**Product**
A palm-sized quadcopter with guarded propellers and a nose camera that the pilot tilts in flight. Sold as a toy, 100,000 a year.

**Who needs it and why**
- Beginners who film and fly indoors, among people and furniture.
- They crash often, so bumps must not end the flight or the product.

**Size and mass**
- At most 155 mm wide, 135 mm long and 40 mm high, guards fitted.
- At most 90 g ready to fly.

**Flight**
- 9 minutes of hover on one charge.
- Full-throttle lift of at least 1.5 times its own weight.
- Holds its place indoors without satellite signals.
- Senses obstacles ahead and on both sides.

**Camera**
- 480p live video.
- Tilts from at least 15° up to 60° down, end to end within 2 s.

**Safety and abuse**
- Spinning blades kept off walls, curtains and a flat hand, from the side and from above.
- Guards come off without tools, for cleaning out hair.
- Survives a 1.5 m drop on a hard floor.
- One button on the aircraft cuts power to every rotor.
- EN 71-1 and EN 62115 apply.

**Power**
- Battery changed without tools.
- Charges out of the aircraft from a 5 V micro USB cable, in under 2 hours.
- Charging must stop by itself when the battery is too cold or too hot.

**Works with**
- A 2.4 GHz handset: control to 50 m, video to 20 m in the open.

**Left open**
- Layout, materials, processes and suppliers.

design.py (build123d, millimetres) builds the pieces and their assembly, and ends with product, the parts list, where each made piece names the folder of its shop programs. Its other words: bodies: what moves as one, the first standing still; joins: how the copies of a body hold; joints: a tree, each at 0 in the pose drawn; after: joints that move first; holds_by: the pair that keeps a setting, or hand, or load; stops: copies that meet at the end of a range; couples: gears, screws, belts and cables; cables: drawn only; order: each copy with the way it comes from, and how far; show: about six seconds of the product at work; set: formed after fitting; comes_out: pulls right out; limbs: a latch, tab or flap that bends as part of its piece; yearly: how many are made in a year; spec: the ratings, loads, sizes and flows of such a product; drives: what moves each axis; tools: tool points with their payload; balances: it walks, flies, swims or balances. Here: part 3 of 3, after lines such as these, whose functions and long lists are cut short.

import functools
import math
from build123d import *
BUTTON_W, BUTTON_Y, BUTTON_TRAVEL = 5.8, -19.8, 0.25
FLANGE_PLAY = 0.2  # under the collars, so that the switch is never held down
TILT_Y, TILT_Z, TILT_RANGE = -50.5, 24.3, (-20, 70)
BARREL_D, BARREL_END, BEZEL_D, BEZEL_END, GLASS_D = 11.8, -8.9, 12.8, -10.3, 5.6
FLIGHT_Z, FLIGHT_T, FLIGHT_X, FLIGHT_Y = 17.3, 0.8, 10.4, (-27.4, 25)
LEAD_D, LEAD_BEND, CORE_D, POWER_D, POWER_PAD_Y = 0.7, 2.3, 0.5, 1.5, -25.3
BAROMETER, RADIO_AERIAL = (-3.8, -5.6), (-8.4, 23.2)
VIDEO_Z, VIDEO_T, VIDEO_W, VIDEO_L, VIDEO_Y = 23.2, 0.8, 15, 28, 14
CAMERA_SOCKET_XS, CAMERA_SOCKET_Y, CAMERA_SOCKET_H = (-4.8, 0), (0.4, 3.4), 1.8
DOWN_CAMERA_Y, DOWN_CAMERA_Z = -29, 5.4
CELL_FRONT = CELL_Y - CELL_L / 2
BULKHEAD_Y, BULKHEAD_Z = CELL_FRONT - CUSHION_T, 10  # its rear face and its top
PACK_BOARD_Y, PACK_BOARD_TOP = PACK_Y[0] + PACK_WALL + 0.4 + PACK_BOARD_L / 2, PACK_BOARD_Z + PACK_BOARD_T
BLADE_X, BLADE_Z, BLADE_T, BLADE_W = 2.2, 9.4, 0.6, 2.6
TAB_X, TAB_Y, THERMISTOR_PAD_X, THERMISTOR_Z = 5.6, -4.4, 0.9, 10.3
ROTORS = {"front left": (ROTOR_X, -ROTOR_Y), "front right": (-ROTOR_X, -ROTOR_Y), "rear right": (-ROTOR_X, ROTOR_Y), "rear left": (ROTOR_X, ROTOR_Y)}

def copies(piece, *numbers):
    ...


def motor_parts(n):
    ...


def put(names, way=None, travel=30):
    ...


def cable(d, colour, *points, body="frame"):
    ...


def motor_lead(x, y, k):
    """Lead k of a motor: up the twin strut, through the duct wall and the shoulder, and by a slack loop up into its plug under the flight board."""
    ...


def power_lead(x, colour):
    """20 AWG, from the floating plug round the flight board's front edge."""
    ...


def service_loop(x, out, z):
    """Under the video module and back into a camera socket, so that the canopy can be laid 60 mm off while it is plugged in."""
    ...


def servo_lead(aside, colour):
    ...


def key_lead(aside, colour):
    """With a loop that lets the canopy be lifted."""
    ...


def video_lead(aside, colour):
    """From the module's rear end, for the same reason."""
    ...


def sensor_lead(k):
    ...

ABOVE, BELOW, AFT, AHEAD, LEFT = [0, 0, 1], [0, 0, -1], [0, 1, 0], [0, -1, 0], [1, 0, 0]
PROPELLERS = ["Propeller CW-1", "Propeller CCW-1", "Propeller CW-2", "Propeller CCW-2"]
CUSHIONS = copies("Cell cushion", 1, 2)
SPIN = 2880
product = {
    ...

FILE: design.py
    "stops": [*[{"joint": "camera tilt", "at": end, "between": ["Camera shell-1", "Lower frame-1"]} for end in TILT_RANGE],
              {"joint": "button", "at": -FLANGE_PLAY, "between": ["Button-1", "Top panel-1"]}, {"joint": "button", "at": BUTTON_TRAVEL, "between": ["Switch plunger-1", "Switch body-1"]},
              {"joint": "battery", "at": 0, "between": ["Battery tray-1", "Lower frame-1"]}],
    "drives": [
        # a hover takes 17,000 rpm and 1.35 mN m; full throttle gives 22,000 to 24,000 rpm at 2.4 to 2.8 mN m, and 1.8 to 2.1 times the weight
        *[{"joint": f"{name} rotor", "by": [f"Motor stator-{n}", f"Motor bell-{n}"], "rated": 0.0018, "peak": 0.003, "speed": 144000} for n, name in enumerate(ROTORS, 1)],
        {"joint": "camera tilt", "by": ["Servo case-1", "Servo output-1"], "rated": 0.007, "peak": 0.019, "speed": 60},
    ],
    "tools": [{"on": "Lens window-1", "at": [0, TILT_Y + BEZEL_END, TILT_Z], "payload_kg": 0}],
    # Cell, 3.7 V, good for 21 A: 4.7 A in a hover, 13 A at full throttle, 17 A for an instant. By its tabs to the battery board's protection, then socket, plug and two leads to the flight board.
    # Main switch, 20 A: a MOSFET at the flight board's inlet. The button toggles it through an on/off chip, whatever the flight controller does, and so cuts all the drives.
    # Rotors, 1.6 A each in a hover and 3.1 A at full throttle: a three-phase bridge and its controller, both on the switched 3.7 V, and three leads along the twin strut to a keyed plug.
    # Servo (0.3 A) and video module (0.25 A): the switched 3.7 V, by a three-pole and a five-pole plug on the flight board. The video module feeds both cameras by their leads.
    # 3.3 V, 0.15 A, from a regulator that the same chip enables: flight controller, inertial chip, barometer, radio, obstacle sensors and key board.
    # Charging, with the battery taken out: 5 V at its micro USB socket, and 0.8 A into the cell from a step-down charger with a lamp, while the thermistor on the cell allows it.
    "cables": [
        *[motor_lead(x, y, k) for x, y in ROTORS.values() for k in range(3)],
        {"d": CORE_D, "finish": "black rubber", "through": [["camera", (-3.6, TILT_Y, TILT_Z)], ["camera", (-7, TILT_Y, TILT_Z)], *[["frame", p] for p in (
            (-9.9, TILT_Y - 0.2, TILT_Z), (-11.6, TILT_Y + 0.55, TILT_Z), (-12.25, TILT_Y + 2.4, TILT_Z - 0.1), (-12.15, -43, 23), (-11.2, -37, 22.6), (-10, -27, 24), (-9.4, -16, 23.4), (-8.8, -7, 22),
            *service_loop(CAMERA_SOCKET_XS[0], -8.4, 20.8))]]},
        cable(0.3, "orange", (0, DOWN_CAMERA_Y, DOWN_CAMERA_Z + 3), (0, DOWN_CAMERA_Y, 14), (0, DOWN_CAMERA_Y + 0.2, 21), (0.8, -24, 25), (1.4, -14, 25.4), (1.8, -5, 22.4),
              *service_loop(CAMERA_SOCKET_XS[1], 2.4, 20.2)),
        power_lead(BLADE_X, "red"), power_lead(-BLADE_X, "black"),
        *[servo_lead(k - 1, colour) for k, colour in enumerate(("orange", "red", "black"))],
        *[key_lead(k - 1.5, colour) for k, colour in enumerate(("red", "black", "white", "yellow"))],
        *[video_lead(k - 2, colour) for k, colour in enumerate(("white", "yellow", "red", "black", "black"))],
        *[sensor_lead(k) for k in range(3)],
        # two aerials of a quarter wave, which end free
        cable(0.6, "black", (6, 20, VIDEO_Z + VIDEO_T), (6, 21, 25.2), (5.8, 24, 25.6), (5.6, 30, 24.8), (5.4, 40, 22.4), (5, 48.4, 18.4)),
        cable(0.6, "black", (*RADIO_AERIAL, FLIGHT_Z + FLIGHT_T), (-8.2, 24, 20.6), (-7.6, 27, 21.8), (-6.6, 38, 20.8), (-4.6, 50, 17.8)),
        *[cable(0.3, "black", (side * 0.6, CELL_FRONT - 0.8, THERMISTOR_Z + 1), (side * 0.7, BULKHEAD_Y - 0.8, THERMISTOR_Z + 1.6), (side * 0.8, TAB_Y + 0.3, BULKHEAD_Z),
                (side * THERMISTOR_PAD_X, TAB_Y, PACK_BOARD_TOP), body="battery") for side in (1, -1)],
        *[cable(0.3, "grey", (x, CELL_FRONT, BULKHEAD_Z + 1), (x, BULKHEAD_Y - 0.8, BULKHEAD_Z + 0.9), (x, TAB_Y + 0.6, BULKHEAD_Z - 0.8), (x, TAB_Y, PACK_BOARD_TOP), body="battery") for x in (TAB_X, -TAB_X)],
    ],
    "order": [
        put("Lower frame-1"),
        *[put(motor_parts(n), ABOVE) for n in range(1, 5)],
        put(copies("Motor screw", *range(1, 13)), BELOW, 10),
        put(["Down camera-1", "Obstacle sensor-1", "Battery plug-1"], ABOVE),
        put(copies("Obstacle sensor", 2, 3), BELOW, 15),
        {"group": "flight board", "steps": [put("Flight board-1"), put("Barometer foam-1", ABOVE, 6), put(copies("Grommet", 1, 2, 3, 4), ABOVE, 5)]},
        put("@flight board", ABOVE),
        put(copies("Shoulder screw", 1, 2, 3, 4), ABOVE),
        put(["Servo case-1", "Servo output-1"], ABOVE),
        {"group": "sensor unit", "steps": [put("Camera back-1"), put("Front camera-1", AHEAD, 5)]},
        {"group": "bezel", "steps": [put("Lens bezel-1"), put("Lens window-1", AFT, 6)]},
        {"group": "camera", "steps": [put("Camera shell-1"), put("@bezel", AHEAD, 6), put("@sensor unit", AFT, 16),
                                      put(copies("Tapping screw", 11, 12), AFT, 10), put("Tilt sector-1", LEFT, 4)]},
        put("@camera", ABOVE),
        put("Servo pinion-1", LEFT, 6),
        {"group": "key board", "steps": [put("Key board-1"), put(["Switch body-1", "Switch plunger-1"], ABOVE, 5)]},
        {"group": "canopy", "steps": [put("Upper shell-1"), put("Top panel-1", ABOVE, 10), put(["Button-1", "Status window-1"], BELOW), put("@key board", BELOW), put(copies("Tapping screw", 7, 8), BELOW),
                                      put("Video module-1", BELOW), put(copies("Tapping screw", 9, 10), BELOW)]},
        put("@canopy", ABOVE),
        put(copies("Tapping screw", 1, 2, 3, 4, 5, 6), BELOW, 20),
        put(PROPELLERS, ABOVE, 15),
        put(copies("Cage", 1, 2), ABOVE, 15),
        {"group": "battery board", "steps": [put("Battery board-1"), put("Battery socket-1", ABOVE, 8)]},
        {"group": "cell", "steps": [put("Cell-1"), put([CUSHIONS[0], "Thermistor-1"], AHEAD, 5), put(CUSHIONS[1], AFT, 5)]},
        {"group": "battery", "steps": [put("Battery tray-1"), put("Cell pad-1", ABOVE), put("@battery board", ABOVE), put("@cell", ABOVE), put("Battery lid-1", ABOVE)]},
        put("@battery", AFT, 85),
    ],
    "show": [
        {"move": {"button": BUTTON_TRAVEL}, "seconds": 0.3}, {"move": {"button": 0}, "light": True, "seconds": 0.3},
        *[{"move": {**{f"{name} rotor": SPIN * k * (1 if n % 2 else -1) for n, name in enumerate(ROTORS)}, "camera tilt": tilt}, "seconds": 1.8, "steady": True}
          for k, tilt in enumerate((TILT_RANGE[1], TILT_RANGE[0], 0), 1)],
    ],
    "spec": {"size": [140, 122, None], "grams": 68, "volts": 3.7, "watts": 17, "run_hours": 0.15, "rpm": 24000, "use": "toy", "drop_mm": 1500},
}
